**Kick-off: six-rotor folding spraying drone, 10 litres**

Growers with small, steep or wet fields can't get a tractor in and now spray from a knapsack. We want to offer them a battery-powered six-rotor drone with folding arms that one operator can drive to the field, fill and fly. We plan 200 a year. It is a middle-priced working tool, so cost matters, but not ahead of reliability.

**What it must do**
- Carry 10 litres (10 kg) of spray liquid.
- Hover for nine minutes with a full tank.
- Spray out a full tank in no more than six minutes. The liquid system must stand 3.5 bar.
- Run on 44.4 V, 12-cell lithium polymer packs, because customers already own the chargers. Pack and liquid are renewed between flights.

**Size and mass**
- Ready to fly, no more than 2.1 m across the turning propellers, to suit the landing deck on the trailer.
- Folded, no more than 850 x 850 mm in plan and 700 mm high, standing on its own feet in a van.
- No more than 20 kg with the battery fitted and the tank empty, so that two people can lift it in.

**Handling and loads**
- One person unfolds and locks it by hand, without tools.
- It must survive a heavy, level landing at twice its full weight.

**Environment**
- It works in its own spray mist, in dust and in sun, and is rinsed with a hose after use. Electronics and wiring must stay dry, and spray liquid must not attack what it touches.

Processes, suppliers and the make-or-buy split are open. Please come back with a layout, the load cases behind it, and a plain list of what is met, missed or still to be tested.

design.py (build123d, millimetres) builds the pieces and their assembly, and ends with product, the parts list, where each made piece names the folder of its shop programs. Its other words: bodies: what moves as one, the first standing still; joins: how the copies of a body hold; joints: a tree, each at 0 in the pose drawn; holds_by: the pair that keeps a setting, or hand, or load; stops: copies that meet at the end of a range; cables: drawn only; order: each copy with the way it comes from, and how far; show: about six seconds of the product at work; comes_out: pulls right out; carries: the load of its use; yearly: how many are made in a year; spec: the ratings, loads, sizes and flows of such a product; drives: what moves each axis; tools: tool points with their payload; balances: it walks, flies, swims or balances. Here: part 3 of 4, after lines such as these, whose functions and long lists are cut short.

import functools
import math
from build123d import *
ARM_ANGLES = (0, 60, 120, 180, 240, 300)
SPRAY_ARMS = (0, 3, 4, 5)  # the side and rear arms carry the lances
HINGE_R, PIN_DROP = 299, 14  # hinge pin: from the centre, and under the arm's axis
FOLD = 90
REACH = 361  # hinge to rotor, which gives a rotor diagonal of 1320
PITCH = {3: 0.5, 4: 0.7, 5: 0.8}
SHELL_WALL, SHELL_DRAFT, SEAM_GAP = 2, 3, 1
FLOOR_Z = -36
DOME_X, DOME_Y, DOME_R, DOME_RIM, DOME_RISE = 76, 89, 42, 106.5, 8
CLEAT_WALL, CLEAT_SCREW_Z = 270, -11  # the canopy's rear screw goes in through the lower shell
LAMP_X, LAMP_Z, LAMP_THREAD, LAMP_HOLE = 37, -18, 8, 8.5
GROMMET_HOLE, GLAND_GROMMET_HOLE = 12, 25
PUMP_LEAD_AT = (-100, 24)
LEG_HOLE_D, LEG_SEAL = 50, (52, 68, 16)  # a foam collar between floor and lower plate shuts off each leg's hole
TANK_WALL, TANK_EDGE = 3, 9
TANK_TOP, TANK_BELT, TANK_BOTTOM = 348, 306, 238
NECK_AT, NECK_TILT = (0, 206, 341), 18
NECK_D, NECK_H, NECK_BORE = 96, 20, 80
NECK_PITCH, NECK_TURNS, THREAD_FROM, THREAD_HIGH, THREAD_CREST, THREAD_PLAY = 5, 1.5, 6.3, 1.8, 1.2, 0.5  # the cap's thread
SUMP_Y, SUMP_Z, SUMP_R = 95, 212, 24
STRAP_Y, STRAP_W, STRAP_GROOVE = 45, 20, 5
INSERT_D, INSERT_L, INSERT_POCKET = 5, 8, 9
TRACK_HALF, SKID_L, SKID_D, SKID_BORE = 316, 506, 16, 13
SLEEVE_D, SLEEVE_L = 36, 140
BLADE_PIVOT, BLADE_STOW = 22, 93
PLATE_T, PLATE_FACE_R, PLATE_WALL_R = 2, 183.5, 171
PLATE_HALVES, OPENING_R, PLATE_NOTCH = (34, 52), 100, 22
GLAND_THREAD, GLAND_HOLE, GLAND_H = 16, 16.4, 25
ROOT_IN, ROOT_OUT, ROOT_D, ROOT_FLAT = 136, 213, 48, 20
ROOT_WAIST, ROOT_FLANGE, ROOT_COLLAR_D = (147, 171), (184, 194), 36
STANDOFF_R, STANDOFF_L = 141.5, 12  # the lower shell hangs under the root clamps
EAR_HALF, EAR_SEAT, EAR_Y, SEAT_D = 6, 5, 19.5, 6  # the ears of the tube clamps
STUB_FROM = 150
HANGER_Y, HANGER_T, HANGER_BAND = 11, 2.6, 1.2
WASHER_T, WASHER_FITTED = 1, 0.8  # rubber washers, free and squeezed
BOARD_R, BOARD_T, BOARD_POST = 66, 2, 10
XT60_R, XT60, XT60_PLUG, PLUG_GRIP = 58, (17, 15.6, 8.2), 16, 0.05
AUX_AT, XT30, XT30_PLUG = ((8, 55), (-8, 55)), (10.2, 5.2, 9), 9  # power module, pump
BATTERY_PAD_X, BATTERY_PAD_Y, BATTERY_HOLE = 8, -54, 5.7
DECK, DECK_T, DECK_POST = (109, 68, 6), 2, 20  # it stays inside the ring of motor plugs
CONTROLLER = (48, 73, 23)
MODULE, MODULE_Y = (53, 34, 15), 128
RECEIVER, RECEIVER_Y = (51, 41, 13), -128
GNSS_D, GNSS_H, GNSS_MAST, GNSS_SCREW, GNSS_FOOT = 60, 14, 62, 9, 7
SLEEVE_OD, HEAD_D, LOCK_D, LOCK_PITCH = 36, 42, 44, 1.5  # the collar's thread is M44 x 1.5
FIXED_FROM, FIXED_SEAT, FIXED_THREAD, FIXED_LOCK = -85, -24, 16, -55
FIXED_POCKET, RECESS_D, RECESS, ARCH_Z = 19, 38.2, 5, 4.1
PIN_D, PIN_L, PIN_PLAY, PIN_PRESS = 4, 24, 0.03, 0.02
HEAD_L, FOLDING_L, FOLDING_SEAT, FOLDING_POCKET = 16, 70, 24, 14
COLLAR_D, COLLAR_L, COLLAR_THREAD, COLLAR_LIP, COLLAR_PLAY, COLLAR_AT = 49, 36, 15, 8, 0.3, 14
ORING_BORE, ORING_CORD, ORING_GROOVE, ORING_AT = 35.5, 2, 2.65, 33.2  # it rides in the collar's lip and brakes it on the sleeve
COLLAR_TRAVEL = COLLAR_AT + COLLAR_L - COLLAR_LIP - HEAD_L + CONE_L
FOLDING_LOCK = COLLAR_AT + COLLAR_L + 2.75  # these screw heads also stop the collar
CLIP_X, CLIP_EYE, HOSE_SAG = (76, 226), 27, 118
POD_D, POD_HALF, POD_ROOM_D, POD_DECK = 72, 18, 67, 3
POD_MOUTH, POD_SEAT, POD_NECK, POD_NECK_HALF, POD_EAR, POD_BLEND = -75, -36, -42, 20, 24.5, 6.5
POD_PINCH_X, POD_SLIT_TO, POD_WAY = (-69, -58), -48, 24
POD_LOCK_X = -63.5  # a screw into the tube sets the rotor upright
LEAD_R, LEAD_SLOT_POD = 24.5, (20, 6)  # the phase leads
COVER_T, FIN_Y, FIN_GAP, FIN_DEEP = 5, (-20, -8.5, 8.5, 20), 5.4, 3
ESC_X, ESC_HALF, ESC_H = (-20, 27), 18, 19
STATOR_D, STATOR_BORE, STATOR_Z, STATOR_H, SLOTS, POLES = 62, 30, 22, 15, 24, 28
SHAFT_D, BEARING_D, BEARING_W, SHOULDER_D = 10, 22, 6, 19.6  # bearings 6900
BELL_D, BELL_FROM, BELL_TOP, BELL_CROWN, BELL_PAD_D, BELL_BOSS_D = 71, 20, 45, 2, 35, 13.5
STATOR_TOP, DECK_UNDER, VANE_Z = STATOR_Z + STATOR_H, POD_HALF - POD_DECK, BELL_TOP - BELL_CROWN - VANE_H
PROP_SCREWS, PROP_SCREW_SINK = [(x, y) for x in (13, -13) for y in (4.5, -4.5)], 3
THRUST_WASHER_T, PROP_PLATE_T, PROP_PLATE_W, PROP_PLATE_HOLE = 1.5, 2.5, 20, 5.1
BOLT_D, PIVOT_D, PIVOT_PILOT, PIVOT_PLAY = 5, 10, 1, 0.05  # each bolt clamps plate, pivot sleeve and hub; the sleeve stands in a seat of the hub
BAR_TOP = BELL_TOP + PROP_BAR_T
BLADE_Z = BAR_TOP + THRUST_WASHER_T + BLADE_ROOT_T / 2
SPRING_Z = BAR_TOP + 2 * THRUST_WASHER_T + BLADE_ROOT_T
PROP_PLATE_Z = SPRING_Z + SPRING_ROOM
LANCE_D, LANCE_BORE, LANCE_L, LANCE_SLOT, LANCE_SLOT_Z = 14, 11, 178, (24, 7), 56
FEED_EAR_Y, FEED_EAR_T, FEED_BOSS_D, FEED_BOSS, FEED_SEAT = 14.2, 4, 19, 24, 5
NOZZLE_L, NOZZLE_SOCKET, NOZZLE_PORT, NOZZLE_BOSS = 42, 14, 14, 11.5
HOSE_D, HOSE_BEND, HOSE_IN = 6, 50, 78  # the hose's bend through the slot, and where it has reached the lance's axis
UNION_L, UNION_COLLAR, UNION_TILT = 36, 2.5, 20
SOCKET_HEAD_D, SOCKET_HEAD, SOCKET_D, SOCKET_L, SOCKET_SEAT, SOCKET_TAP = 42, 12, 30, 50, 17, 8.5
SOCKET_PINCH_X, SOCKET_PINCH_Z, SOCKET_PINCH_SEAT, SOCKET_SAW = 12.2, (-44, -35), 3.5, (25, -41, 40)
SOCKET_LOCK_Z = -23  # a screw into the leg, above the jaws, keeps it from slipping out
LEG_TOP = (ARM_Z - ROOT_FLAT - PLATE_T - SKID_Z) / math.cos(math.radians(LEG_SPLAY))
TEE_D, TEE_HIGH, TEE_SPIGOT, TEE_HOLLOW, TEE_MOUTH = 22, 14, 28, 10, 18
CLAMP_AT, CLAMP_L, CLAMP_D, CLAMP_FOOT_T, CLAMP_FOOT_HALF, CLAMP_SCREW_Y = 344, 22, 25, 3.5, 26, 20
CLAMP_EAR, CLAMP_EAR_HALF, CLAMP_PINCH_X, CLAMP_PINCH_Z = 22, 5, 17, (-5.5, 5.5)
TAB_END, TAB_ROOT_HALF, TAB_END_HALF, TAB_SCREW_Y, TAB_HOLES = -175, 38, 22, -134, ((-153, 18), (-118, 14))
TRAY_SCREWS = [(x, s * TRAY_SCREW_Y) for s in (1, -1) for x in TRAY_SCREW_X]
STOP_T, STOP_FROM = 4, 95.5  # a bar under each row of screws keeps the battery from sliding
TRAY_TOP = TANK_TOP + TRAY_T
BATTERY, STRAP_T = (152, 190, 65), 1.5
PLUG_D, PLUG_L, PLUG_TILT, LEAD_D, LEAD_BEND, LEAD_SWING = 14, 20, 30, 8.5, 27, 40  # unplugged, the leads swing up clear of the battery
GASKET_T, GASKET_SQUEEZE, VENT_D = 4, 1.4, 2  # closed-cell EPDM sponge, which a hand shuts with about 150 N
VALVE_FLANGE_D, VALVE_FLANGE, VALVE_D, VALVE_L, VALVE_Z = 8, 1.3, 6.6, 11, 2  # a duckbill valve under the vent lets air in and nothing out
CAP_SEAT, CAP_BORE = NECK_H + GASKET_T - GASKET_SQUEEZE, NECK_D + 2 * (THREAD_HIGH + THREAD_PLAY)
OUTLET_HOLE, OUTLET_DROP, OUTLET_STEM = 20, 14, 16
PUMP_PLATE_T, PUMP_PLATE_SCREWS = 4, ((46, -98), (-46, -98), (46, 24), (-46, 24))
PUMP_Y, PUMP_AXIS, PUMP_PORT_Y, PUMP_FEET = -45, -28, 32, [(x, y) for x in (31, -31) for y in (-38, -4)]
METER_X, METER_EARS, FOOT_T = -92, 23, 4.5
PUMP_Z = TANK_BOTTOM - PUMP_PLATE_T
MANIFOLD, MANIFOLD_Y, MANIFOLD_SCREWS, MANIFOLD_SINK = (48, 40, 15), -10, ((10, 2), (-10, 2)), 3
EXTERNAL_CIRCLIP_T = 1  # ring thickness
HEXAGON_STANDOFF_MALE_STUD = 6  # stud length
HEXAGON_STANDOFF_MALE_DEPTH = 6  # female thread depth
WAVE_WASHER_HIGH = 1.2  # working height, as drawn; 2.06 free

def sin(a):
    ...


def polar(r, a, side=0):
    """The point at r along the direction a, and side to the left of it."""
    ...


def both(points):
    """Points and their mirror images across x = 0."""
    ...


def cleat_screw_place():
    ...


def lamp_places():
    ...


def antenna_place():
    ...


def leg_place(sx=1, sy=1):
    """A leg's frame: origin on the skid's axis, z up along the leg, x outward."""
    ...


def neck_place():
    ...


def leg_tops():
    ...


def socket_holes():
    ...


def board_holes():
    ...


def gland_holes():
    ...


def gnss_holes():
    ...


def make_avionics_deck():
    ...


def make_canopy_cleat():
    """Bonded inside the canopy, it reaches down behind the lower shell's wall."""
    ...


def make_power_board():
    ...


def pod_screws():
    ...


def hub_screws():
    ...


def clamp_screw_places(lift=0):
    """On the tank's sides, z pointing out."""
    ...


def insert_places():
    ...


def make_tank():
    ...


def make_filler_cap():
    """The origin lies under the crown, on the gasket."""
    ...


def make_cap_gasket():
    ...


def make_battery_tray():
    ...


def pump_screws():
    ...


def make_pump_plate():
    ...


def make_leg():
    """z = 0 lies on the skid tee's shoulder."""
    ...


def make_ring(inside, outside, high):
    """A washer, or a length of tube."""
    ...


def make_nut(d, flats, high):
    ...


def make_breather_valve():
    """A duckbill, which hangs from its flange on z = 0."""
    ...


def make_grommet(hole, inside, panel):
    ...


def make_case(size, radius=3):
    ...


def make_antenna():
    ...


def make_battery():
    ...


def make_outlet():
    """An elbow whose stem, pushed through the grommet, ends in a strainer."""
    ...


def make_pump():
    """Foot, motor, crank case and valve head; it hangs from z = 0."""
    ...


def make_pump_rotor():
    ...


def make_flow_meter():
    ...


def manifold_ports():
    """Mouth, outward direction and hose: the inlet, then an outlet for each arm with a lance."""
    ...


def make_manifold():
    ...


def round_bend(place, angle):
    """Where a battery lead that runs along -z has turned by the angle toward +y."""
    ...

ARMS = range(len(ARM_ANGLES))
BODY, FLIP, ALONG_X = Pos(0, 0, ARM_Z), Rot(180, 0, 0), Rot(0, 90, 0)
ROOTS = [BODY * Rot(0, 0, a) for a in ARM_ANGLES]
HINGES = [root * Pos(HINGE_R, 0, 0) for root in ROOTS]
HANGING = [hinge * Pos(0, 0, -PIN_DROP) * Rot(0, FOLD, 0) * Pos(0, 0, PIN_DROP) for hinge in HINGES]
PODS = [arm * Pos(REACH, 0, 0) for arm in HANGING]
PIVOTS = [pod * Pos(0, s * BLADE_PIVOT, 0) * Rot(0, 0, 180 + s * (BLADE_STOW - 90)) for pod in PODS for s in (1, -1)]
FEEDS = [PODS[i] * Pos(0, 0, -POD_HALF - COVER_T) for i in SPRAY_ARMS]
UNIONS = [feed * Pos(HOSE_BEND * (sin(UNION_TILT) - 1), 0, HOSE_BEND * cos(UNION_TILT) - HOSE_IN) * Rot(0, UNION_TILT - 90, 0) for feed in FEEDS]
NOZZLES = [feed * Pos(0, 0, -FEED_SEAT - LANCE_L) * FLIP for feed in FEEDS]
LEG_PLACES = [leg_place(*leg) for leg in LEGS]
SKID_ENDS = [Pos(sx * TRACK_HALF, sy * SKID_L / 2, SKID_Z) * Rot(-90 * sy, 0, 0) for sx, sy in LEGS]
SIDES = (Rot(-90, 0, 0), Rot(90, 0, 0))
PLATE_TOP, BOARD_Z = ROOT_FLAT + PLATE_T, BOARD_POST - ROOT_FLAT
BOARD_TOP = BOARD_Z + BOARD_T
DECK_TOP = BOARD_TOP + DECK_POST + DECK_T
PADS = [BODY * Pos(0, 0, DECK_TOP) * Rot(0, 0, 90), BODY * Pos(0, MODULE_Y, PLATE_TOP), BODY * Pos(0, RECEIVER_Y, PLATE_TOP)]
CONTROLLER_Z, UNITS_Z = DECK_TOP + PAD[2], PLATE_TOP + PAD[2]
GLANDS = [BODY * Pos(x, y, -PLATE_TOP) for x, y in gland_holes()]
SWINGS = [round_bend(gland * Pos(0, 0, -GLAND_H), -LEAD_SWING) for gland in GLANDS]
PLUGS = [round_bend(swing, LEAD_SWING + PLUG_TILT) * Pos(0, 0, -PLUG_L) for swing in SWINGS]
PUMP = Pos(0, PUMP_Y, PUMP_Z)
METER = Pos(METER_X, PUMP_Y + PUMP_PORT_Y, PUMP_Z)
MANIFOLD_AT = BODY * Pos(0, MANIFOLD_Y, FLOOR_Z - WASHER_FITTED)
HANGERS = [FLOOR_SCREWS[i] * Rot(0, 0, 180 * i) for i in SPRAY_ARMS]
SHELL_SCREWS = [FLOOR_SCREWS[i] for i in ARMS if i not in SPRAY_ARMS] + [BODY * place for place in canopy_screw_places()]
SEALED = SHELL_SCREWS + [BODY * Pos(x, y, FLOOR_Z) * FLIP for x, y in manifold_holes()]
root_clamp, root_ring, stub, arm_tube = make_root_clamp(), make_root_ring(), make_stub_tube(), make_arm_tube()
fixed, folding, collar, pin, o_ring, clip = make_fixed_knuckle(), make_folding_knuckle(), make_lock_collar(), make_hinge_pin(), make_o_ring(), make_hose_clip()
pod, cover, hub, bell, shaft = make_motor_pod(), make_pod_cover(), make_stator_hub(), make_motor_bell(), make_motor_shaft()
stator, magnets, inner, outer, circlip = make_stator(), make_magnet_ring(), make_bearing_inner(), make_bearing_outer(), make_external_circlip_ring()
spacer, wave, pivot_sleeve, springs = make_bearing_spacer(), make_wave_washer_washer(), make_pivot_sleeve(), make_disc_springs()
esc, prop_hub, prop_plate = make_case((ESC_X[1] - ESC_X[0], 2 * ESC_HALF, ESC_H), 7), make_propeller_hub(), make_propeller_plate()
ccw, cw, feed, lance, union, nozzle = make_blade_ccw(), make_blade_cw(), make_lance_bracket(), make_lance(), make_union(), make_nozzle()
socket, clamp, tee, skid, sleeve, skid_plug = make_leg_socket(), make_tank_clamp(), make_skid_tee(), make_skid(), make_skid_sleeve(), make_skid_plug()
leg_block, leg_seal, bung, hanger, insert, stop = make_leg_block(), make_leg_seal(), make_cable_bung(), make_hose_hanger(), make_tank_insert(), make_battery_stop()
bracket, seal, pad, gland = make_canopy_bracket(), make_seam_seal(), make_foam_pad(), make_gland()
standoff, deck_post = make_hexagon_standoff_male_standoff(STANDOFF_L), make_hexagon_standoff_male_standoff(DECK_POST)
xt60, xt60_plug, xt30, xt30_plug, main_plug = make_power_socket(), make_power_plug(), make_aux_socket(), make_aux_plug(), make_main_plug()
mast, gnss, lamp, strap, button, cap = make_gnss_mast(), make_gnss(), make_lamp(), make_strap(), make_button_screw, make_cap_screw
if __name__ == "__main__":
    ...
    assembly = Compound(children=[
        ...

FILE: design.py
        BODY * Rot(0, 0, CLEAT_WALL) * make_canopy_cleat(),  # Canopy cleat-1
        BODY * cleat_screw_place() * button(3, 6),  # Cleat screw-1
        *[place * make_ring(3, 8, WASHER_T) for place in SEALED],  # Sealing washer
        *[place * Pos(0, 0, WASHER_FITTED) * button(3, 8) for place in SHELL_SCREWS],  # Shell screw
        *[place * hanger for place in HANGERS],  # Hose hanger
        *[place * Pos(0, 0, HANGER_T) * button(3, 10) for place in HANGERS],  # Hanger screw
        *[BODY * Pos(x, y, (FLOOR_Z + SHELL_WALL - PLATE_TOP - LEG_SEAL[2]) / 2) * leg_seal for x, y in leg_tops()],  # Leg seal
        BODY * Pos(*PUMP_LEAD_AT, FLOOR_Z) * FLIP * make_grommet(GROMMET_HOLE, 8, SHELL_WALL),  # Lead grommet-1
        *[BODY * Pos(x, y, FLOOR_Z) * FLIP * make_grommet(GLAND_GROMMET_HOLE, 20, SHELL_WALL) for x, y in gland_holes()],  # Gland grommet
        *[place * FLIP * gland for place in GLANDS],  # Lead gland
        *[place * Pos(0, 0, PLATE_T) * make_nut(GLAND_THREAD, 22, 5) for place in GLANDS],  # Gland nut
        *[BODY * place * make_ring(LAMP_THREAD, 12, WASHER_T) for place in lamp_places()],  # Lamp seal
        *[BODY * place * Pos(0, 0, WASHER_FITTED) * lamp for place in lamp_places()],  # Lamp
        *[BODY * place * Pos(0, 0, -SHELL_WALL) * FLIP * make_nut(LAMP_THREAD, 13, 4) for place in lamp_places()],  # Lamp nut
        BODY * antenna_place() * make_antenna(),  # Antenna-1
        BODY * antenna_place() * Pos(0, 0, -SHELL_WALL) * FLIP * make_nut(6, 10, 3),  # Antenna nut-1
        # supply and avionics
        *[BODY * Pos(x, y, -ROOT_FLAT) * make_nut(3, 5.5, BOARD_POST) for x, y in board_holes()],  # Board post
        *[BODY * Pos(x, y, -PLATE_TOP) * FLIP * button(3, 6) for x, y in board_holes()],  # Board screw
        BODY * Pos(0, 0, BOARD_Z) * make_power_board(),  # Power board-1
        *[root * Pos(XT60_R, 0, BOARD_TOP) * xt60 for root in ROOTS],  # Motor socket
        *[root * Pos(XT60_R + XT60[0] / 2, 0, BOARD_TOP + XT60[2] / 2) * xt60_plug for root in ROOTS],  # Motor plug
        *[BODY * Pos(x, y, BOARD_TOP) * xt30 for x, y in AUX_AT],  # Auxiliary socket
        *[BODY * Pos(x, y, BOARD_TOP + XT30[2]) * xt30_plug for x, y in AUX_AT],  # Auxiliary plug
        *[BODY * Pos(x, y, BOARD_TOP) * deck_post for x, y in board_holes()],  # Deck post
        *[BODY * Pos(x, y, DECK_TOP) * button(3, 6) for x, y in board_holes()],  # Deck screw
        BODY * Pos(0, 0, DECK_TOP - DECK_T) * make_avionics_deck(),  # Avionics deck-1
        *[place * pad for place in PADS],  # Foam pad
        BODY * Pos(0, 0, CONTROLLER_Z) * make_case(CONTROLLER),  # Flight controller-1
        BODY * Pos(0, MODULE_Y, UNITS_Z) * make_case(MODULE),  # Power module-1
        BODY * Pos(0, RECEIVER_Y, UNITS_Z) * make_case(RECEIVER),  # Receiver-1
        *[BODY * Pos(x, y, PLATE_TOP) * mast for x, y in both([(DOME_X, DOME_Y)])],  # Satellite mast
        *[BODY * Pos(x, y, PLATE_TOP + GNSS_MAST) * gnss for x, y in both([(DOME_X, DOME_Y)])],  # Satellite unit
        *[BODY * Pos(x, y, ROOT_FLAT) * FLIP * button(3, 8) for x, y in gnss_holes()],  # Satellite screw
        # arms
        *[root * Pos(STUB_FROM, 0, 0) * stub for root in ROOTS],  # Stub tube
        *[hinge * fixed for hinge in HINGES],  # Fixed knuckle
        *[hinge * Pos(FIXED_LOCK, 0, 0) * side * Pos(0, 0, SLEEVE_OD / 2) * button(3, 5) for hinge in HINGES for side in SIDES],  # Stub lock screw
        *[hinge * Pos(0, -PIN_L / 2, -PIN_DROP) * SIDES[0] * pin for hinge in HINGES],  # Hinge pin
        *[arm * folding for arm in HANGING],  # Folding knuckle
        *[arm * Pos(COLLAR_AT + ORING_AT, 0, 0) * ALONG_X * o_ring for arm in HANGING],  # Collar ring
        *[arm * Pos(COLLAR_AT, 0, 0) * collar for arm in HANGING],  # Lock collar
        *[arm * Pos(FOLDING_SEAT, 0, 0) * arm_tube for arm in HANGING],  # Arm tube
        *[arm * Pos(FOLDING_LOCK, 0, 0) * side * Pos(0, 0, SLEEVE_OD / 2) * cap(3, 5) for arm in HANGING for side in SIDES],  # Arm lock screw
        *[HANGING[i] * Pos(x, 0, 0) * clip for i in SPRAY_ARMS for x in CLIP_X],  # Hose clip
        # pods and motors
        *[place * pod for place in PODS],  # Motor pod
        *[place * Pos(x, s * EAR_Y, EAR_SEAT) * cap(3, 10) for place in PODS for x in POD_PINCH_X for s in (1, -1)],  # Pod pinch screw
        *[place * Pos(POD_LOCK_X, 0, ROOT_COLLAR_D / 2) * button(3, 5) for place in PODS],  # Pod lock screw
        *[place * Pos(0, 0, -POD_HALF - COVER_T) * cover for place in PODS],  # Pod cover
        *[place * Pos(x, y, -POD_HALF - COVER_T) * FLIP * button(3, 10) for place in PODS for x, y in pod_screws()],  # Cover screw
        *[place * Pos(sum(ESC_X) / 2, 0, -POD_HALF) * esc for place in PODS],  # Speed controller
        *[place * hub for place in PODS],  # Stator hub
        *[place * Pos(x, y, DECK_UNDER) * FLIP * cap(3, 6) for place in PODS for x, y in hub_screws()],  # Hub screw
        *[place * Pos(0, 0, STATOR_Z) * stator for place in PODS],  # Stator
        *[place * Pos(0, 0, z) * outer for place in PODS for z in (DECK_UNDER, STATOR_TOP - BEARING_W)],  # Bearing outer ring
        *[place * Pos(0, 0, z) * inner for place in PODS for z in (DECK_UNDER, STATOR_TOP - BEARING_W)],  # Bearing inner ring
        *[place * Pos(0, 0, DECK_UNDER + BEARING_W) * spacer for place in PODS],  # Bearing spacer
        *[place * Pos(0, 0, STATOR_TOP - BEARING_W - WAVE_WASHER_HIGH) * wave for place in PODS],  # Wave washer
        *[place * shaft for place in PODS],  # Motor shaft
        *[place * Pos(0, 0, DECK_UNDER - EXTERNAL_CIRCLIP_T) * circlip for place in PODS],  # Circlip
        *[place * bell for place in PODS],  # Motor bell
        *[place * Pos(0, 0, STATOR_Z) * magnets for place in PODS],  # Magnet ring
        # propellers
        *[place * Pos(0, 0, BELL_TOP) * prop_hub for place in PODS],  # Propeller hub
        *[place * Pos(x, y, BAR_TOP - PROP_SCREW_SINK) * button(3, 12) for place in PODS for x, y in PROP_SCREWS],  # Propeller screw
        *[PIVOTS[2 * i + k] * Pos(0, 0, BLADE_Z) * ccw for i in ARMS[::2] for k in (0, 1)],  # Blade CCW
        *[PIVOTS[2 * i + k] * Pos(0, 0, BLADE_Z) * cw for i in ARMS[1::2] for k in (0, 1)],  # Blade CW
        *[pivot * Pos(0, 0, BAR_TOP - PIVOT_PILOT) * pivot_sleeve for pivot in PIVOTS],  # Pivot sleeve
        *[pivot * Pos(0, 0, z) * make_ring(10.1, 20, THRUST_WASHER_T) for pivot in PIVOTS for z in (BAR_TOP, SPRING_Z - THRUST_WASHER_T)],  # Blade washer
        *[pivot * Pos(0, 0, SPRING_Z) * springs for pivot in PIVOTS],  # Blade spring
        *[place * Pos(0, 0, PROP_PLATE_Z) * prop_plate for place in PODS],  # Propeller plate
        *[pivot * Pos(0, 0, PROP_PLATE_Z + PROP_PLATE_T) * button(BOLT_D, 22) for pivot in PIVOTS],  # Blade bolt
        # lances
        *[place * feed for place in FEEDS],  # Lance bracket
        *[place * Pos(0, s * FEED_EAR_Y, -FEED_EAR_T) * FLIP * cap(3, 8) for place in FEEDS for s in (1, -1)],  # Lance screw
        *[place * union for place in UNIONS],  # Hose union
        *[place * Pos(0, 0, z) * make_ring(HOSE_D + 0.2, 13, UNION_COLLAR) for place in UNIONS for z in (0, UNION_L - UNION_COLLAR)],  # Union collar
        *[place * Pos(0, 0, -FEED_SEAT) * FLIP * lance for place in FEEDS],  # Lance
        *[place * nozzle for place in NOZZLES],  # Nozzle
        *[place * Pos(0, NOZZLE_BOSS, -NOZZLE_SOCKET / 2) * SIDES[0] * button(3, 6) for place in NOZZLES],  # Nozzle screw
        # landing gear
        *[BODY * Pos(x, y, -ROOT_FLAT) * leg_block for x, y in leg_tops()],  # Leg block
        *[leg * Pos(0, 0, LEG_TOP) * socket for leg in LEG_PLACES],  # Leg socket
        *[BODY * Pos(x, y, PLATE_TOP) * cap(4, 50) for x, y in socket_holes()],  # Socket screw
        *[leg * Pos(SOCKET_PINCH_X, SOCKET_PINCH_SEAT, LEG_TOP + z) * SIDES[0] * cap(3, 10) for leg in LEG_PLACES for z in SOCKET_PINCH_Z],  # Socket pinch screw
        *[leg * Pos(0, SOCKET_D / 2, LEG_TOP + SOCKET_LOCK_Z) * SIDES[0] * button(3, 8) for leg in LEG_PLACES],  # Leg lock screw
        *[leg * Pos(0, 0, TEE_HIGH) * make_leg() for leg in LEG_PLACES],  # Leg
        *[leg * Pos(0, 0, CLAMP_AT) * clamp for leg in LEG_PLACES],  # Tank clamp
        *[leg * Pos(CLAMP_PINCH_X, CLAMP_EAR_HALF, CLAMP_AT + z) * SIDES[0] * cap(3, 10) for leg in LEG_PLACES for z in CLAMP_PINCH_Z],  # Clamp pinch screw
        *[leg * tee for leg in LEG_PLACES],  # Skid tee
        *[leg * Pos(TEE_D / 2, 0, 0) * ALONG_X * button(3, 5) for leg in LEG_PLACES],  # Tee screw
        *[leg_place(sx, 0) * skid for sx in (1, -1)],  # Skid
        *[end * FLIP * sleeve for end in SKID_ENDS],  # Skid sleeve
        *[end * skid_plug for end in SKID_ENDS],  # Skid plug
        # tank, battery and pump
        Location() * make_tank(),  # Tank-1
        *[place * insert for place in insert_places()],  # Tank insert
        *[place * button(4, 10) for place in clamp_screw_places(CLAMP_FOOT_T)],  # Tank screw
        neck_place() * Pos(0, 0, CAP_SEAT - GASKET_T) * make_cap_gasket(),  # Cap gasket-1
        neck_place() * Pos(0, 0, CAP_SEAT) * make_filler_cap(),  # Filler cap-1
        neck_place() * Pos(0, 0, CAP_SEAT + VALVE_Z) * make_breather_valve(),  # Breather valve-1
        Pos(0, 0, TANK_TOP) * make_battery_tray(),  # Battery tray-1
        *[Pos(0, 0, TRAY_TOP) * Rot(0, 0, a) * stop for a in (0, 180)],  # Battery stop
        *[Pos(x, y, TRAY_TOP + STOP_T) * button(4, 12) for x, y in TRAY_SCREWS],  # Tray screw
        Pos(0, TAB_SCREW_Y, TRAY_TOP) * button(4, 8),  # Tab screw-1
        Pos(0, 0, TRAY_TOP) * make_battery(),  # Battery-1
        *[Pos(0, s * STRAP_Y, TANK_TOP) * strap for s in (1, -1)],  # Battery strap
        PLUGS[0] * main_plug,  # Red plug-1
        PLUGS[1] * main_plug,  # Black plug-1
        Pos(0, SUMP_Y, SUMP_Z) * FLIP * make_grommet(OUTLET_HOLE, 15, TANK_WALL),  # Outlet grommet-1
        Pos(0, SUMP_Y, SUMP_Z) * make_outlet(),  # Tank outlet-1
        Pos(0, 0, PUMP_Z) * make_pump_plate(),  # Pump plate-1
        *[Pos(x, y, PUMP_Z) * FLIP * button(4, 10) for x, y in PUMP_PLATE_SCREWS],  # Pump plate screw
        PUMP * make_pump(),  # Pump-1
        PUMP * Pos(0, 0, PUMP_AXIS) * make_pump_rotor(),  # Pump rotor-1
        METER * make_flow_meter(),  # Flow meter-1
        *[Pos(x, y, PUMP_Z - FOOT_T) * FLIP * cap(3, 8) for x, y in pump_screws()],  # Pump screw
        MANIFOLD_AT * make_manifold(),  # Manifold-1
        *[MANIFOLD_AT * Pos(x, y, MANIFOLD_SINK - MANIFOLD[2]) * FLIP * cap(3, 20) for x, y in MANIFOLD_SCREWS],  # Manifold screw
    ])


# ================================================================ the product
def point(place, x=0, y=0, z=0):
    return [round(v, 3) for v in (place * Pos(x, y, z)).position]


def way(place, x=0, y=0, z=0):
    return [round(v, 5) for v in ((place * Pos(x, y, z)).position - place.position).normalized()]


def of(name, i=0, n=1):
    """The names of the i-th set of n copies."""
    return [f"{name}-{i * n + k + 1}" for k in range(n)]


def one(name, i=0):
    return f"{name}-{i + 1}"

def blade(i, k):
    return one("Blade CW" if i % 2 else "Blade CCW", i // 2 * 2 + k)


def thread(male, d, a, b, pitch=None):
    return {"male": male, "d": d, "pitch": pitch or PITCH[d], "from": list(a), "to": list(b)}


def standoff_threads(length):
    return [thread(True, 3, (0, 0, -0.75), (0, 0, -HEXAGON_STANDOFF_MALE_STUD)), thread(False, 3, (0, 0, length), (0, 0, length - HEXAGON_STANDOFF_MALE_DEPTH))]


def made(name, material, finish, **more):
    return {name: {"folder": name.lower().replace(" ", "_"), "material": material, "finish": finish, **more}}


def bought(name, what, material, finish, grams, **more):
    return {name: {"bought": what, "material": material, "finish": finish, "grams": grams, **more}}


def screws(what, *names, finish="stainless steel"):
    return {name: {"bought": what, "material": "stainless steel 304", "finish": finish} for name in names}


ALU, SHEET, LAMINATE, BLACK, RED, CARBON = "aluminium 6061-T6", "aluminium 5052-H32", "phenolic laminate", "#17181b plastic", "#dc1238 plastic", "#232427 plastic"
ANODISED, RED_ANODISED = "#17181b anodised", "#c41e2a anodised"
PUMP_UNIT = "diaphragm pump with brushless motor and controller, for 12S, 36 to 52 V 60 W, 5 L/min, 3.5 bar, IP67"
MOTOR_UNIT = "frameless brushless outrunner motor 6215, 24 slots, 28 magnets N42SH, 180 KV, 48 V, 1.5 N m steady in a vented bell, 1800 W peak"
UNION_UNIT = "straight push-in union for spray liquid, 6 mm hose, FKM seals, 10 bar"
PIECES = {
    **made("Canopy", "ASA", RED), **made("Lower shell", "ASA", RED),
    **made("Lower plate", ALU, ANODISED), **made("Upper plate", ALU, ANODISED), **made("Avionics deck", LAMINATE, CARBON), **made("Battery tray", LAMINATE, BLACK),
    **made("Seam seal", "foam", "black foam"), **made("Foam pad", "foam", "grey foam"), **made("Skid sleeve", "foam", "#2e3035 foam"),
    **made("Root ring", "rubber EPDM", "black rubber"), **made("Cap gasket", "foam", "black foam"),
    **made("Canopy bracket", SHEET, "aluminium"), **made("Pump plate", SHEET, ANODISED), **made("Propeller plate", ALU, ANODISED),
    **{k: v for name in ("Root clamp", "Folding knuckle", "Motor pod", "Pod cover", "Motor bell", "Propeller hub", "Lance bracket", "Leg socket", "Tank clamp")
       for k, v in made(name, ALU, ANODISED).items()},
    **made("Leg block", ALU, ANODISED), **made("Bearing spacer", ALU, "aluminium"), **made("Stator hub", ALU, "aluminium"), **made("Skid tee", ALU, RED_ANODISED),
    **made("Fixed knuckle", ALU, ANODISED, threads=[thread(True, LOCK_D, (0, 0, 0), (-FIXED_THREAD, 0, 0), LOCK_PITCH)]),
    **made("Lock collar", ALU, ANODISED, threads=[thread(False, LOCK_D, (0, 0, 0), (COLLAR_THREAD, 0, 0), LOCK_PITCH)]),
    **made("Motor shaft", "stainless steel 303", "stainless steel"),
    **made("Blade CCW", "PA6-GF30", CARBON), **made("Blade CW", "PA6-GF30", CARBON),
    **made("Tank", "HDPE", "#eef0f6 plastic"), **made("Power board", "FR4", "green plastic"),
    **made("Filler cap", "PA12", BLACK),
    **made("Pivot sleeve", "stainless steel 303", "stainless steel"), **made("Canopy cleat", SHEET, "aluminium"), **made("Battery stop", LAMINATE, BLACK),
    **made("Leg seal", "foam", "black foam"), **made("Cable bung", "foam", "black foam"),
    # Every screw that goes into metal is fitted with medium threadlocker
    **screws("ISO4762 M3x5", "Arm lock screw"), **screws("ISO4762 M3x6", "Hub screw"), **screws("ISO4762 M3x8", "Lance screw", "Pump screw"),
    **screws("ISO4762 M3x10", "Root pinch screw", "Pod pinch screw", "Socket pinch screw", "Clamp pinch screw"), **screws("ISO4762 M3x20", "Manifold screw"),
    **screws("ISO4762 M4x8", "Upper plate screw", "Lower plate screw"), **screws("ISO4762 M4x50", "Socket screw"),
    **screws("ISO7380 M3x5", "Stub lock screw", "Limit screw", "Pod lock screw", "Tee screw"),
    **screws("ISO7380 M3x6", "Bracket screw", "Board screw", "Deck screw", "Nozzle screw", "Cleat screw"),
    **screws("ISO7380 M3x8", "Shell screw", finish="blackened steel"), **screws("ISO7380 M3x8", "Satellite screw", "Leg lock screw"), **screws("ISO7380 M3x10", "Cover screw", "Hanger screw"),
    **screws("ISO7380 M3x12", "Propeller screw"), **screws("ISO7380 M4x8", "Tab screw"), **screws("ISO7380 M4x10", "Tank screw", "Pump plate screw"),
    **screws("ISO7380 M4x12", "Tray screw"), **screws("ISO4032 M3", "Standoff nut"), **screws("ISO4035 M6x0.75", "Antenna nut"), **screws("ISO4035 M8x0.75", "Lamp nut"),
    "Blade bolt": {"bought": "ISO7380 M5x22", "material": "alloy steel 10.9", "finish": "nickel"},
    "Collar ring": {"bought": "ORING 35.5x2", "material": "rubber NBR", "finish": "black rubber"},
    "Bearing outer ring": {"bought": "BEARING 6900"}, "Bearing inner ring": {"bought": "BEARING 6900"},
    **bought("Wave washer", "wave spring washer for bearing 608, 21.6 x 17.8 x 0.3, 30 N", "spring steel", "bright steel", 0.277, flexible=True),
    **bought("Circlip", "shaft circlip DIN 471 10 x 1, groove 9.6 x 1.1", "spring steel", "blackened spring steel", 0.427),
    **bought("Hinge pin", "hardened dowel pin 4 m6 x 24, stainless, ISO 8734", "stainless steel 420", "stainless steel", 2.3),
    **bought("Blade spring", "pair of disc springs DIN 2093 C, 20 x 10.2 x 0.5, 254 N, in series", "stainless spring steel 301", "stainless steel", 1.8, flexible=True),
    **bought("Blade washer", "ptfe-faced steel thrust washer 10 x 20 x 1.5", "PTFE on steel", "grey plastic", 2.5),
    **bought("Sealing washer", "rubber sealing washer M3, 3 x 8 x 1", "rubber EPDM", "black rubber", 0.05),
    **bought("Lamp seal", "rubber sealing washer M8, 8 x 12 x 1", "rubber EPDM", "black rubber", 0.08),
    **bought("Shell standoff", "male-female hexagon standoff M3 x 12 + 6, 5.5 across flats, brass", "brass", "brass", 2.67, threads=standoff_threads(STANDOFF_L)),
    **bought("Board post", "hexagon standoff M3 x 10, female-female, aluminium", "aluminium", "aluminium", 0.55, threads=[thread(False, 3, (0, 0, 0), (0, 0, BOARD_POST))]),
    **bought("Deck post", "male-female hexagon standoff M3 x 20 + 6, 5.5 across flats, brass", "brass", "brass", 4.45, threads=standoff_threads(DECK_POST)),
    "Tank insert": {"bought": "INSERT M4x8", "material": "brass", "finish": "nickel"},
    **bought("Breather valve", "duckbill check valve, 8 mm flange, opens at 5 mbar", "rubber FKM", "black rubber", 0.4, flexible=True),
    **bought("Lead grommet", "rubber grommet for a 12 mm hole, 12 x 8, 2 mm panel", "rubber EPDM", "black rubber", 0.9, flexible=True),
    "Lead gland": {"bought": "GLAND M16", "material": "PA6", "finish": BLACK},
    **bought("Gland grommet", "rubber grommet for a 25 mm hole, 25 x 20, 2 mm panel", "rubber EPDM", "black rubber", 2.99, flexible=True),
    **bought("Gland nut", "nylon locknut M16 x 1.5, hexagon 22, 5 thick", "PA6", BLACK, 1.4, threads=[thread(False, GLAND_THREAD, (0, 0, 0), (0, 0, 5), 1.5)]),
    **bought("Outlet grommet", "rubber tank grommet for a 20 mm hole, 20 x 15, 3 mm panel", "rubber FKM", "black rubber", 2.6, flexible=True),
    # carbon tube is sold ground, cut to length and drilled
    **bought("Stub tube", "carbon fibre tube 30 x 27, 125 long", "carbon fibre", CARBON, 26), **bought("Arm tube", "carbon fibre tube 30 x 27, 301 long", "carbon fibre", CARBON, 63),
    **bought("Leg", "carbon fibre tube 18 x 15, 478 long", "carbon fibre", CARBON, 58), **bought("Skid", "carbon fibre tube 16 x 13, 506 long", "carbon fibre", CARBON, 54),
    **bought("Lance", "carbon fibre tube 14 x 11, 178 long", "carbon fibre", CARBON, 16),
    **bought("Skid plug", "ribbed end plug for round tube 16 x 1.5", "HDPE", BLACK, 1.6),
    **bought("Hose clip", "nylon hose clip with a self-locking strap for 30 mm tube, eye for 6 mm hose", "PA6", BLACK, 1.6),
    **bought("Hose hanger", "nylon P-clip 6 mm, 10 wide, M3, black", "PA6", BLACK, 0.65, flexible=True),
    **bought("Stator", MOTOR_UNIT, "laminated silicon steel with copper coils", "copper", 215), **bought("Magnet ring", MOTOR_UNIT, "steel ring with neodymium magnets", "nickel", 55),
    **bought("Speed controller", "potted sensorless FOC speed controller, 12S 52 V 80 A, with current limit", "epoxy", BLACK, 70),
    **bought("Flight controller", "agricultural flight controller with gyros and barometer, 5 V 5 W", "aluminium", "dark grey paint", 87),
    **bought("Power module", "power module with voltage sensing, 11 to 60 V in, 5 V 3 A out", "aluminium", "dark grey paint", 41),
    **bought("Receiver", "2.4 GHz control and telemetry receiver, 5 V 1 W", "ABS", "grey plastic", 20),
    **bought("Satellite unit", "satellite and compass unit, CAN, 5 V 0.5 W", "ABS", "white plastic", 35),
    **bought("Satellite mast", "mast for a satellite unit, 62 high, with adhesive pad", "PA6", BLACK, 11,
             threads=[thread(False, 3, (s * GNSS_SCREW, 0, 0), (s * GNSS_SCREW, 0, GNSS_FOOT)) for s in (1, -1)]),
    **bought("Antenna", "2.4 GHz swivel whip antenna on an SMA bulkhead socket", "ABS", BLACK, 18, threads=[thread(True, 6, (0, 0, 0), (0, 0, -8), 0.75)]),
    **bought("Lamp", "panel status lamp with LED, M8 x 0.75, 5 V 0.3 W", "PC", BLACK, 2, threads=[thread(True, LAMP_THREAD, (0, 0, 0), (0, 0, -8), 0.75)]),
    **bought("Motor socket", "XT60PW-F board socket, 60 A", "PA6", "yellow plastic", 4), **bought("Motor plug", "XT60 cable plug, 60 A", "PA6", "yellow plastic", 4),
    **bought("Auxiliary socket", "XT30U-F board socket, 15 A", "PA6", "yellow plastic", 1), **bought("Auxiliary plug", "XT30 cable plug, 15 A", "PA6", "yellow plastic", 1),
    **bought("Red plug", "AS250 anti-spark single-pole plug pair for 6 AWG, red, 250 A", "PA6", "#d8283c plastic", 22),
    **bought("Black plug", "AS250 single-pole plug pair for 6 AWG, black, 250 A", "PA6", BLACK, 22),
    **bought("Battery", "lithium polymer battery 12S 44.4 V 16 Ah 20C, with 175 A slow fuse, protection board and thermistor", "lithium polymer", "#303238 plastic", 4100),
    **bought("Battery strap", "hook-and-loop battery strap 20 x 500", "fabric", "black fabric", 12),
    **bought("Pump", PUMP_UNIT, "PA6-GF30", BLACK, 308), **bought("Pump rotor", PUMP_UNIT, "steel", "steel", 80),
    **bought("Flow meter", "turbine flow meter 0.2 to 6 L/min, 5 V, push-in ports for 8 mm hose", "POM", BLACK, 35),
    **bought("Manifold", "push-in manifold, 8 mm in, four 6 mm out, 10 bar", "PBT", BLACK, 30),
    **bought("Tank outlet", "tank outlet elbow with strainer, for 10 mm hose", "PP", BLACK, 7),
    **bought("Hose union", UNION_UNIT, "PBT", BLACK, 4.4), **bought("Union collar", UNION_UNIT, "POM", "#2f62e0 plastic", 0.3),  # it hangs on its hoses
    **bought("Nozzle", "flat-fan spray nozzle 110-015 with filter, drip valve and push-in port for 6 mm hose, for 14 mm lance", "POM", BLACK, 22,
             threads=[thread(False, 3, (0, NOZZLE_BOSS, -NOZZLE_SOCKET / 2), (0, LANCE_D / 2, -NOZZLE_SOCKET / 2))]),
}


def spray(i):
    """Which lance the arm i carries, as a list of one or none."""
    return [SPRAY_ARMS.index(i)] if i in SPRAY_ARMS else []


def arm_bodies(i):
    lance = [c for j in spray(i) for c in [*(c for n in ("Lance screw", "Hose clip", "Union collar") for c in of(n, j, 2)),
                                           *(one(n, j) for n in ("Lance bracket", "Hose union", "Lance", "Nozzle", "Nozzle screw"))]]
    return {
        f"arm {i + 1}": [*(one(n, i) for n in ("Folding knuckle", "Arm tube", "Motor pod", "Pod lock screw", "Pod cover", "Speed controller", "Stator hub", "Stator", "Wave washer")),
                         *of("Arm lock screw", i, 2), *of("Pod pinch screw", i, 4), *of("Cover screw", i, 4), *of("Hub screw", i, 3), *of("Bearing outer ring", i, 2), *lance],
        f"collar {i + 1}": [one("Lock collar", i), one("Collar ring", i)],
        f"rotor {i + 1}": [*(one(n, i) for n in ("Motor bell", "Motor shaft", "Bearing spacer", "Circlip", "Magnet ring", "Propeller hub", "Propeller plate")),
                           *of("Propeller screw", i, 4), *of("Blade washer", i, 4), *(c for n in ("Bearing inner ring", "Pivot sleeve", "Blade spring", "Blade bolt") for c in of(n, i, 2))],
        f"blade {i + 1}a": [blade(i, 0)], f"blade {i + 1}b": [blade(i, 1)]}


def arm_joints(i):
    n, raised = i + 1, {f"fold {i + 1}": -FOLD}
    return [{"name": f"fold {n}", "type": "hinge", "on": "frame", "moves": f"arm {n}", "at": point(HINGES[i], z=-PIN_DROP), "axis": way(HINGES[i], y=1), "range": [-FOLD, 0]},
            # on its own arm the collar slides and turns; at the hinge it takes the fixed knuckle's thread, and is screwed home on the cone
            {"name": f"lock {n}", "type": "turn-slide", "on": f"arm {n}", "moves": f"collar {n}", "at": point(HANGING[i], COLLAR_AT), "axis": way(HANGING[i], -1),
             "range": [0, COLLAR_TRAVEL], "after": raised, "holds_by": [one("Collar ring", i), one("Folding knuckle", i)]},
            {"name": f"spin {n}", "type": "hinge", "on": f"arm {n}", "moves": f"rotor {n}", "at": point(PODS[i], z=STATOR_Z), "axis": way(PODS[i], z=-1 if i % 2 else 1),
             "after": {**raised, f"lock {n}.slide": COLLAR_TRAVEL}},
            # disc springs under the propeller plate press each blade between its washers
            *({"name": f"spread {n}{'ab'[k]}", "type": "hinge", "on": f"rotor {n}", "moves": f"blade {n}{'ab'[k]}", "at": point(PIVOTS[2 * i + k], z=BLADE_Z),
               "axis": way(PODS[i], z=2 * k - 1), "range": [0, 2 * BLADE_STOW], "after": raised, "holds_by": [one("Blade washer", 4 * i + 2 * k + 1), blade(i, k)]} for k in (0, 1))]


def arm_stops(i):
    knuckles = [one("Folding knuckle", i), one("Fixed knuckle", i)]
    return [*({"joint": f"fold {i + 1}", "at": at, "between": knuckles} for at in (0, -FOLD)),
            {"joint": f"lock {i + 1}.slide", "at": 0, "between": [one("Lock collar", i), one("Arm lock screw", 2 * i)]},
            {"joint": f"lock {i + 1}.slide", "at": COLLAR_TRAVEL, "between": [one("Lock collar", i), one("Folding knuckle", i)]},
            *({"joint": f"spread {i + 1}{'ab'[k]}", "at": at, "between": [blade(i, k), one("Propeller hub", i)]} for k in (0, 1) for at in (0, 2 * BLADE_STOW))]


def arm_joins(i):
    # The root ring is bedded in polyurethane sealant, which also fills the clamp's slit under it
    # The same sealant closes the pod's slot round the phase leads, and the stator's coils have a thin coat of resin
    # The plugs grip by their sprung contacts, and the lower bearing's outer ring also has retaining compound
    pairs = [("Root ring", "Root clamp", "glue"), ("Cable bung", "Root clamp", "press"), ("Stub tube", "Root clamp", "clamp"), ("Stub tube", "Fixed knuckle", "glue"),
             ("Hinge pin", "Fixed knuckle", "press"), ("Arm tube", "Folding knuckle", "glue"), ("Arm tube", "Motor pod", "clamp"), ("Speed controller", "Pod cover", "glue"),
             ("Stator", "Stator hub", "glue"), ("Magnet ring", "Motor bell", "glue"), ("Motor shaft", "Motor bell", "press"), ("Circlip", "Motor shaft", "snap"),
             ("Motor plug", "Motor socket", "press")]
    return [*([one(a, i), one(b, i), how] for a, b, how in pairs), [one("Motor socket", i), "Power board-1", "solder"], [one("Seam seal", i), "Lower shell-1", "glue"],
            [one("Bearing outer ring", 2 * i), one("Stator hub", i), "press"], *([ring, one("Motor shaft", i), "press"] for ring in of("Bearing inner ring", i, 2)),
            *([one("Lance", j), one("Lance bracket", j), "glue"] for j in spray(i)), *([clip, one("Arm tube", i), "clamp"] for j in spray(i) for clip in of("Hose clip", j, 2))]


UNITS = (("Flight controller-1", "Avionics deck-1"), ("Power module-1", "Upper plate-1"), ("Receiver-1", "Upper plate-1"))
INSERTS = of("Tank insert", 0, len(insert_places()))
JOINS = [
    *(join for i in ARMS for join in arm_joins(i)),
    *([one(a, k), one(b, k), how] for k in range(4) for a, b, how in (("Leg", "Leg socket", "clamp"), ("Tank clamp", "Leg", "clamp"), ("Skid tee", "Leg", "glue"))),
    *([one(a, k), one("Skid", k // 2), how] for k in range(4) for a, how in (("Skid tee", "glue"), ("Skid sleeve", "glue"), ("Skid plug", "press"))),  # the plugs grip by their ribs
    *([insert, "Tank-1", "press"] for insert in INSERTS),
    *([grommet, "Lower shell-1", "snap"] for grommet in ["Lead grommet-1", *of("Gland grommet", 0, 2)]), *([seal, "Lower shell-1", "glue"] for seal in of("Leg seal", 0, 4)),
    ["Canopy cleat-1", "Canopy-1", "glue"],
    *([one("Foam pad", k), c, "glue"] for k, pair in enumerate(UNITS) for c in pair), *([one("Satellite unit", k), one("Satellite mast", k), "glue"] for k in (0, 1)),
    *([one("Auxiliary socket", k), c, how] for k in (0, 1) for c, how in (("Power board-1", "solder"), (one("Auxiliary plug", k), "press"))),
    *([strap, "Battery-1", "tie"] for strap in of("Battery strap", 0, 2)),  # drawn tight and closed by hook and loop
    ["Outlet grommet-1", "Tank-1", "snap"], ["Tank outlet-1", "Outlet grommet-1", "press"], ["Cap gasket-1", "Filler cap-1", "glue"], ["Breather valve-1", "Filler cap-1", "snap"],
]


# ---------------------------------------------------------------- order of assembly
def put(copies, place=None, direction=None, travel=20):
    copies = [copies] if isinstance(copies, str) else copies
    return {"put": copies} if place is None else {"put": copies, "from": way(place, *direction), "travel": travel}


def group(name, steps, place, direction, travel):
    return [{"group": name, "steps": steps}, put("@" + name, place, direction, travel)]


X_OUT, X_IN, Y_OUT, Y_IN, ABOVE, BELOW = (1, 0, 0), (-1, 0, 0), (0, 1, 0), (0, -1, 0), (0, 0, 1), (0, 0, -1)


def pod_steps(i):
    """The shaft is pressed in against a tool that backs the lower inner ring through the open pod, and the spacer backs the upper one."""
    p, (low, high) = PODS[i], zip(of("Bearing outer ring", i, 2), of("Bearing inner ring", i, 2))
    lance = [step for j in spray(i) for step in group(f"lance {j + 1}", [
        put(one("Lance bracket", j)), put(one("Lance", j), p, BELOW, 25), put(one("Nozzle", j), p, BELOW), put(one("Nozzle screw", j), NOZZLES[j], Y_OUT, 10)], p, BELOW, 10)
        + [put(of("Lance screw", j, 2), p, BELOW, 12)]]
    return [put(one("Motor pod", i)),
            *group(f"stator {i + 1}", [put(one("Stator hub", i)), put(list(low), p, BELOW, 10), put([one("Bearing spacer", i), one("Wave washer", i)], p, ABOVE),
                                       put(list(high), p, ABOVE, 10), put(one("Stator", i), p, ABOVE)], p, ABOVE, 10),
            put(of("Hub screw", i, 3), p, BELOW, 40),
            *group(f"bell {i + 1}", [put(one("Motor bell", i)), put(one("Magnet ring", i), p, BELOW), put(one("Motor shaft", i), p, ABOVE, 37)], p, ABOVE, 30),
            put(one("Circlip", i), p, BELOW, 40),
            *group(f"cover {i + 1}", [put(one("Pod cover", i)), put(one("Speed controller", i), p, ABOVE)], p, BELOW, 25), put(of("Cover screw", i, 4), p, BELOW, 12), *lance]


def arm_steps(i):
    """The arm's leads go in ahead of it, and are plugged to the board through the upper plate's opening."""
    root, arm, p = ROOTS[i], HANGING[i], PODS[i]
    (stub_a, stub_b), (arm_a, arm_b) = of("Stub lock screw", i, 2), of("Arm lock screw", i, 2)
    steps = [put(one("Fixed knuckle", i)), put(one("Stub tube", i), root, X_IN, 65), put(stub_a, root, Y_OUT, 8), put(stub_b, root, Y_IN, 8),
             put(one("Folding knuckle", i), arm, X_OUT), put(one("Hinge pin", i), root, Y_OUT, 36),
             *group(f"collar {i + 1}", [put(one("Lock collar", i)), put(one("Collar ring", i), arm, X_OUT, 10)], arm, X_OUT, 60),
             put(one("Arm tube", i), arm, X_OUT, 50), put(arm_a, arm, Y_OUT, 8), put(arm_b, arm, Y_IN, 8),
             *(put(clip, arm, X_OUT, 260) for j in spray(i) for clip in of("Hose clip", j, 2)),
             *group(f"pod {i + 1}", pod_steps(i), arm, X_OUT, 45), put([one("Pod lock screw", i), *of("Pod pinch screw", i, 4)], p, ABOVE, 25),
             *(put([one("Hose union", j), *of("Union collar", j, 2)], UNIONS[j], Y_OUT) for j in spray(i))]
    return [*group(f"arm {i + 1}", steps, root, X_OUT, 260), put([*of("Root pinch screw", i, 2), one("Limit screw", i)], root, ABOVE, 30),
            *({"put": [one(name, i)], "path": [point(Rot(0, 0, ARM_ANGLES[i]), out), [0, 0, 50]]} for name, out in (("Cable bung", -45), ("Motor plug", 10)))]


def propeller_steps(i):
    p, washers = PODS[i], of("Blade washer", i, 4)
    return [put(one("Propeller hub", i), p, ABOVE), put(of("Propeller screw", i, 4), p, ABOVE), put(of("Pivot sleeve", i, 2), p, ABOVE), put(washers[::2], p, ABOVE),
            *(put(blade(i, k), p, ABOVE, 30) for k in ((0, 1) if i % 2 else (1, 0))), put(washers[1::2], p, ABOVE), put(of("Blade spring", i, 2), p, ABOVE),
            put(one("Propeller plate", i), p, ABOVE), put(of("Blade bolt", i, 2), p, ABOVE, 25)]


def gear_steps(side):
    """A skid with its two legs slides up through the tank's clamps into the sockets; only then are the clamps drawn shut."""
    legs, steps = (2 * side, 2 * side + 1), [put(one("Skid", side))]
    for k in legs:
        leg, end = LEG_PLACES[k], SKID_ENDS[k]
        steps += [put(one("Skid tee", k), end, ABOVE, SKID_L / 2), put(one("Tee screw", k), leg, X_OUT, 8), put(one("Leg", k), leg, ABOVE, 35),
                  put(one("Skid sleeve", k), end, ABOVE, SLEEVE_L + 5), put(one("Skid plug", k), end, ABOVE, 15)]
    return group(f"gear {side + 1}", steps, LEG_PLACES[legs[0]], BELOW, 180)


def shell_screw_steps(k):
    return [put(one(name, k), SHELL_SCREWS[k], ABOVE, 10) for name in ("Sealing washer", "Shell screw")]


# Leads and hoses are laid as their ways close: in each arm before its pod's cover goes on, and in the body before the canopy
ORDER = [
    put("Lower plate-1"), put(of("Root clamp", 0, 6), BODY, ABOVE),
    put(of("Lower plate screw", 0, 24) + of("Shell standoff", 0, 8) + of("Lead gland", 0, 2), BODY, BELOW),
    put(of("Board post", 0, 4) + of("Standoff nut", 0, 2) + of("Gland nut", 0, 2), BODY, ABOVE), put(of("Board screw", 0, 4), BODY, BELOW),
    *(put(one("Root ring", i), ROOTS[i], X_OUT, 35) for i in ARMS),
    *group("lower shell", [
        put("Lower shell-1"), put(of("Seam seal", 0, 6) + of("Leg seal", 0, 4), BODY, ABOVE), put(["Lead grommet-1", *of("Gland grommet", 0, 2)], BODY, BELOW),
        *(put(one(name, k), place, side) for k, place in enumerate(lamp_places()) for name, side in (("Lamp seal", ABOVE), ("Lamp", ABOVE), ("Lamp nut", BELOW))),
        put("Antenna-1", antenna_place(), ABOVE), put("Antenna nut-1", antenna_place(), BELOW)], BODY, BELOW, 60),
    *(step for k in (0, 1) for step in shell_screw_steps(k)), put(of("Sealing washer", 0, len(SEALED))[len(SHELL_SCREWS):], BODY, BELOW),
    put(of("Hose hanger", 0, 4), BODY, BELOW), put(of("Hanger screw", 0, 4), BODY, BELOW), put("Manifold-1", BODY, BELOW), put(of("Manifold screw", 0, 2), BODY, BELOW, 25),
    *group("power board", [put("Power board-1"), put(of("Motor socket", 0, 6) + of("Auxiliary socket", 0, 2), BODY, ABOVE)], BODY, ABOVE, 50),
    put(of("Deck post", 0, 4) + of("Leg block", 0, 4), BODY, ABOVE, 40),
    *group("upper plate", [put("Upper plate-1"), put(of("Canopy bracket", 0, 2), BODY, BELOW), put(of("Bracket screw", 0, 4) + of("Satellite mast", 0, 2), BODY, ABOVE),
                           put(of("Satellite screw", 0, 4), BODY, BELOW)], BODY, ABOVE, 40),
    put(of("Leg socket", 0, 4), BODY, BELOW, 40), put(of("Socket screw", 0, 16), BODY, ABOVE, 55), put(of("Upper plate screw", 0, 24), BODY, ABOVE),
    *group("tank", [
        put("Tank-1"), *(put(insert, place, ABOVE, INSERT_L + 2) for insert, place in zip(INSERTS, insert_places())),
        put("Outlet grommet-1", BODY, BELOW), put("Tank outlet-1", BODY, BELOW, 30),
        put("Battery tray-1", BODY, ABOVE), put(of("Battery stop", 0, 2), BODY, ABOVE), put([*of("Tray screw", 0, 6), "Tab screw-1"], BODY, ABOVE),
        *group("pump", [put("Pump plate-1"), put(["Pump-1", "Pump rotor-1"], BODY, BELOW), put("Flow meter-1", BODY, BELOW), put(of("Pump screw", 0, 6), BODY, BELOW, 15)], BODY, BELOW, 20),
        put(of("Pump plate screw", 0, 4), BODY, BELOW, 15),
        *(put(copies, leg, X_OUT) for k, leg in enumerate(LEG_PLACES) for copies in (one("Tank clamp", k), of("Tank screw", k, 2)))], BODY, BELOW, 60),
    *(step for side in (0, 1) for step in gear_steps(side)),
    *(put(of("Leg lock screw", k) + of("Socket pinch screw", k, 2) + of("Clamp pinch screw", k, 2), leg, Y_OUT, 15) for k, leg in enumerate(LEG_PLACES)),
    {"group": "cap", "steps": [put("Filler cap-1"), put(["Cap gasket-1", "Breather valve-1"], neck_place(), BELOW, 25)]},
    {**put("@cap", neck_place(), ABOVE, NECK_H), "lead": NECK_PITCH, "at": list(NECK_AT)},
    *(step for i in ARMS for step in arm_steps(i)), put(of("Auxiliary plug", 0, 2), BODY, ABOVE),
    put("Avionics deck-1", BODY, ABOVE), put(of("Deck screw", 0, 4) + of("Foam pad", 0, 3), BODY, ABOVE), put([unit for unit, _ in UNITS] + of("Satellite unit", 0, 2), BODY, ABOVE),
    *(step for i in ARMS for step in propeller_steps(i)),
    {"put": ["Battery-1"], "path": [[0, 0, STOP_T + 3], [0, -300, 0]]}, {"put": of("Battery strap", 0, 2), "in_place": "threaded"}, put(["Red plug-1", "Black plug-1"], BODY, Y_IN, 30),
    *group("canopy", [put("Canopy-1"), put("Canopy cleat-1", BODY, Y_OUT)], BODY, ABOVE, 120),
    *(step for k in (2, 3) for step in shell_screw_steps(k)), put("Cleat screw-1", cleat_screw_place(), ABOVE, 10),
]


# ---------------------------------------------------------------- cables and hoses
def run(body, place, *stations):
    """Stations (x, y, z, then the direction) in the frame of a place."""
    return [[body, point(place, *s[:3]), way(place, *s[3:])] for s in stations]


def cable(d, finish, *runs):
    return {"d": d, "finish": finish, "through": [station for stations in runs for station in stations]}


WORLD, RED_WIRE, BLACK_WIRE, GREY_WIRE, HOSE = Location(), "#d8283c plastic", "black rubber", "grey plastic", "clear"


def along_arm(i, lane, y, z):
    """Through the bung and the stub, over the open hinge and down the arm to the speed controller."""
    return (run("frame", ROOTS[i], (ROOT_IN - 4, lane, 0, *X_OUT), (STUB_FROM, lane, 0, *X_OUT), (ROOT_OUT, y, z, *X_OUT), (HINGE_R - RECESS, y, z, *X_OUT))
            + run(f"arm {i + 1}", HANGING[i], (RECESS, y, z, *X_OUT), (REACH + POD_SEAT - 30, y, z, *X_OUT), (REACH + ESC_X[0], y, z - 8, *X_OUT)))


def arm_cables(i):
    plug, (out_x, out_y) = (XT60_R + XT60[0] / 2 + XT60_PLUG, BOARD_TOP + XT60[2] / 2), polar(1, ARM_ANGLES[i])
    power = [cable(4, BLACK_WIRE, run("frame", ROOTS[i], (plug[0], s * 4.2, plug[1], *X_OUT)), along_arm(i, s * 3.4, s * 4.2, 3)) for s in (1, -1)]
    side = math.copysign(1, out_x)
    signal = cable(2.5, BLACK_WIRE, run("frame", BODY, (side * CONTROLLER[0] / 2, 32 * out_y, CONTROLLER_Z + 8, side, 0, 0)), run("frame", ROOTS[i], (OPENING_R - 5, 0, 9, 1, 0, -0.35)),
                   along_arm(i, 0, 0, 7.5))
    phases = [cable(4, finish, run(f"arm {i + 1}", PODS[i], (ESC_X[0] + 6, LEAD_R * sin(a), ESC_H - POD_HALF, 1, 0, 0.15), (LEAD_R - 15, LEAD_R * sin(a), 3, *X_OUT),
                                  (*polar(LEAD_R, a), POD_HALF - 1, *ABOVE), (*polar(LEAD_R, a), STATOR_Z - 2, *ABOVE)))
              for a, finish in ((-360 / SLOTS, RED_WIRE), (0, BLACK_WIRE), (360 / SLOTS, "blue plastic"))]
    return [*power, signal, *phases]


def arm_hoses(j):
    """From the manifold through its hanger to the union, and on inside the lance. Beside the battery's way it sags by the length that raising the arm draws out."""
    i, (mouth_at, out, d) = SPRAY_ARMS[j], manifold_ports()[j + 1]
    arm, y, z, middle = f"arm {i + 1}", HANGER_Y * (1 if i % 2 else -1), FLOOR_Z - HOSE_D / 2 - HANGER_BAND, (0, 0, UNION_L / 2, *BELOW)
    loop = ((STANDOFF_R - 35, y, z - 2, *X_OUT), (STANDOFF_R - 6, y, z, *X_OUT), (STANDOFF_R + 6, y, z, *X_OUT), (174, y / 2, -80, *BELOW), (202, 0, -HOSE_SAG, *X_OUT),
            (230, 0, -82, *ABOVE), (258, 0, -52, *X_OUT))
    return [cable(d, HOSE, run("frame", MANIFOLD_AT, (*mouth_at, *out)), run("frame", ROOTS[i], *loop),
                  run(arm, HANGING[i], *((x, 0, -CLIP_EYE, *X_OUT) for x in CLIP_X)), run(arm, UNIONS[j], (0, 0, UNION_L, *BELOW), middle)),
            cable(d, HOSE, run(arm, UNIONS[j], middle, (0, 0, 0, *BELOW)), run(arm, FEEDS[j], (0, 0, -HOSE_IN, *BELOW)), run(arm, NOZZLES[j], (0, 0, NOZZLE_PORT - 2, *ABOVE)))]


def battery_leads(k, finish):
    (pad_x, pad_y), (x, y), down = both([(BATTERY_PAD_X, BATTERY_PAD_Y)])[k], gland_holes()[k], (0, 0, 0, *BELOW)
    level = round_bend(PLUGS[k] * Pos(0, 0, -PLUG_L), 90 - PLUG_TILT)
    return [cable(LEAD_D, finish, run("frame", BODY, (pad_x, pad_y, BOARD_TOP, 0, -0.35, 1), (pad_x, pad_y - 26, BOARD_TOP + 18.5, *Y_IN), (x, y + LEAD_BEND, LEAD_BEND - 14, *Y_IN)),
                  run("frame", GLANDS[k], (0, 0, 8, *BELOW), (0, 0, -GLAND_H, *BELOW)), run("frame", SWINGS[k], down), run("frame", PLUGS[k], (0, 0, PLUG_L, *BELOW), down)),
            cable(LEAD_D, finish, run("frame", PLUGS[k], down, (0, 0, -PLUG_L, *BELOW)), run("frame", level, down), run("frame", WORLD, (x, -BATTERY[1] / 2, level.position.Z, *Y_OUT)))]


def down_the_side(y, x):
    """From the grommet in the shell's floor round the tank's left side."""
    return (run("frame", BODY, (x, y, -16, *BELOW), (x, y, FLOOR_Z - 4, *BELOW))
            + run("frame", WORLD, (x - 14, y, 435, -0.5, 0, -1), (x - 40, y, 385, -0.45, 0, -1), (x - 81, y, TANK_BELT, *BELOW), (x - 51, y, 249, 0.8, 0, -1)))
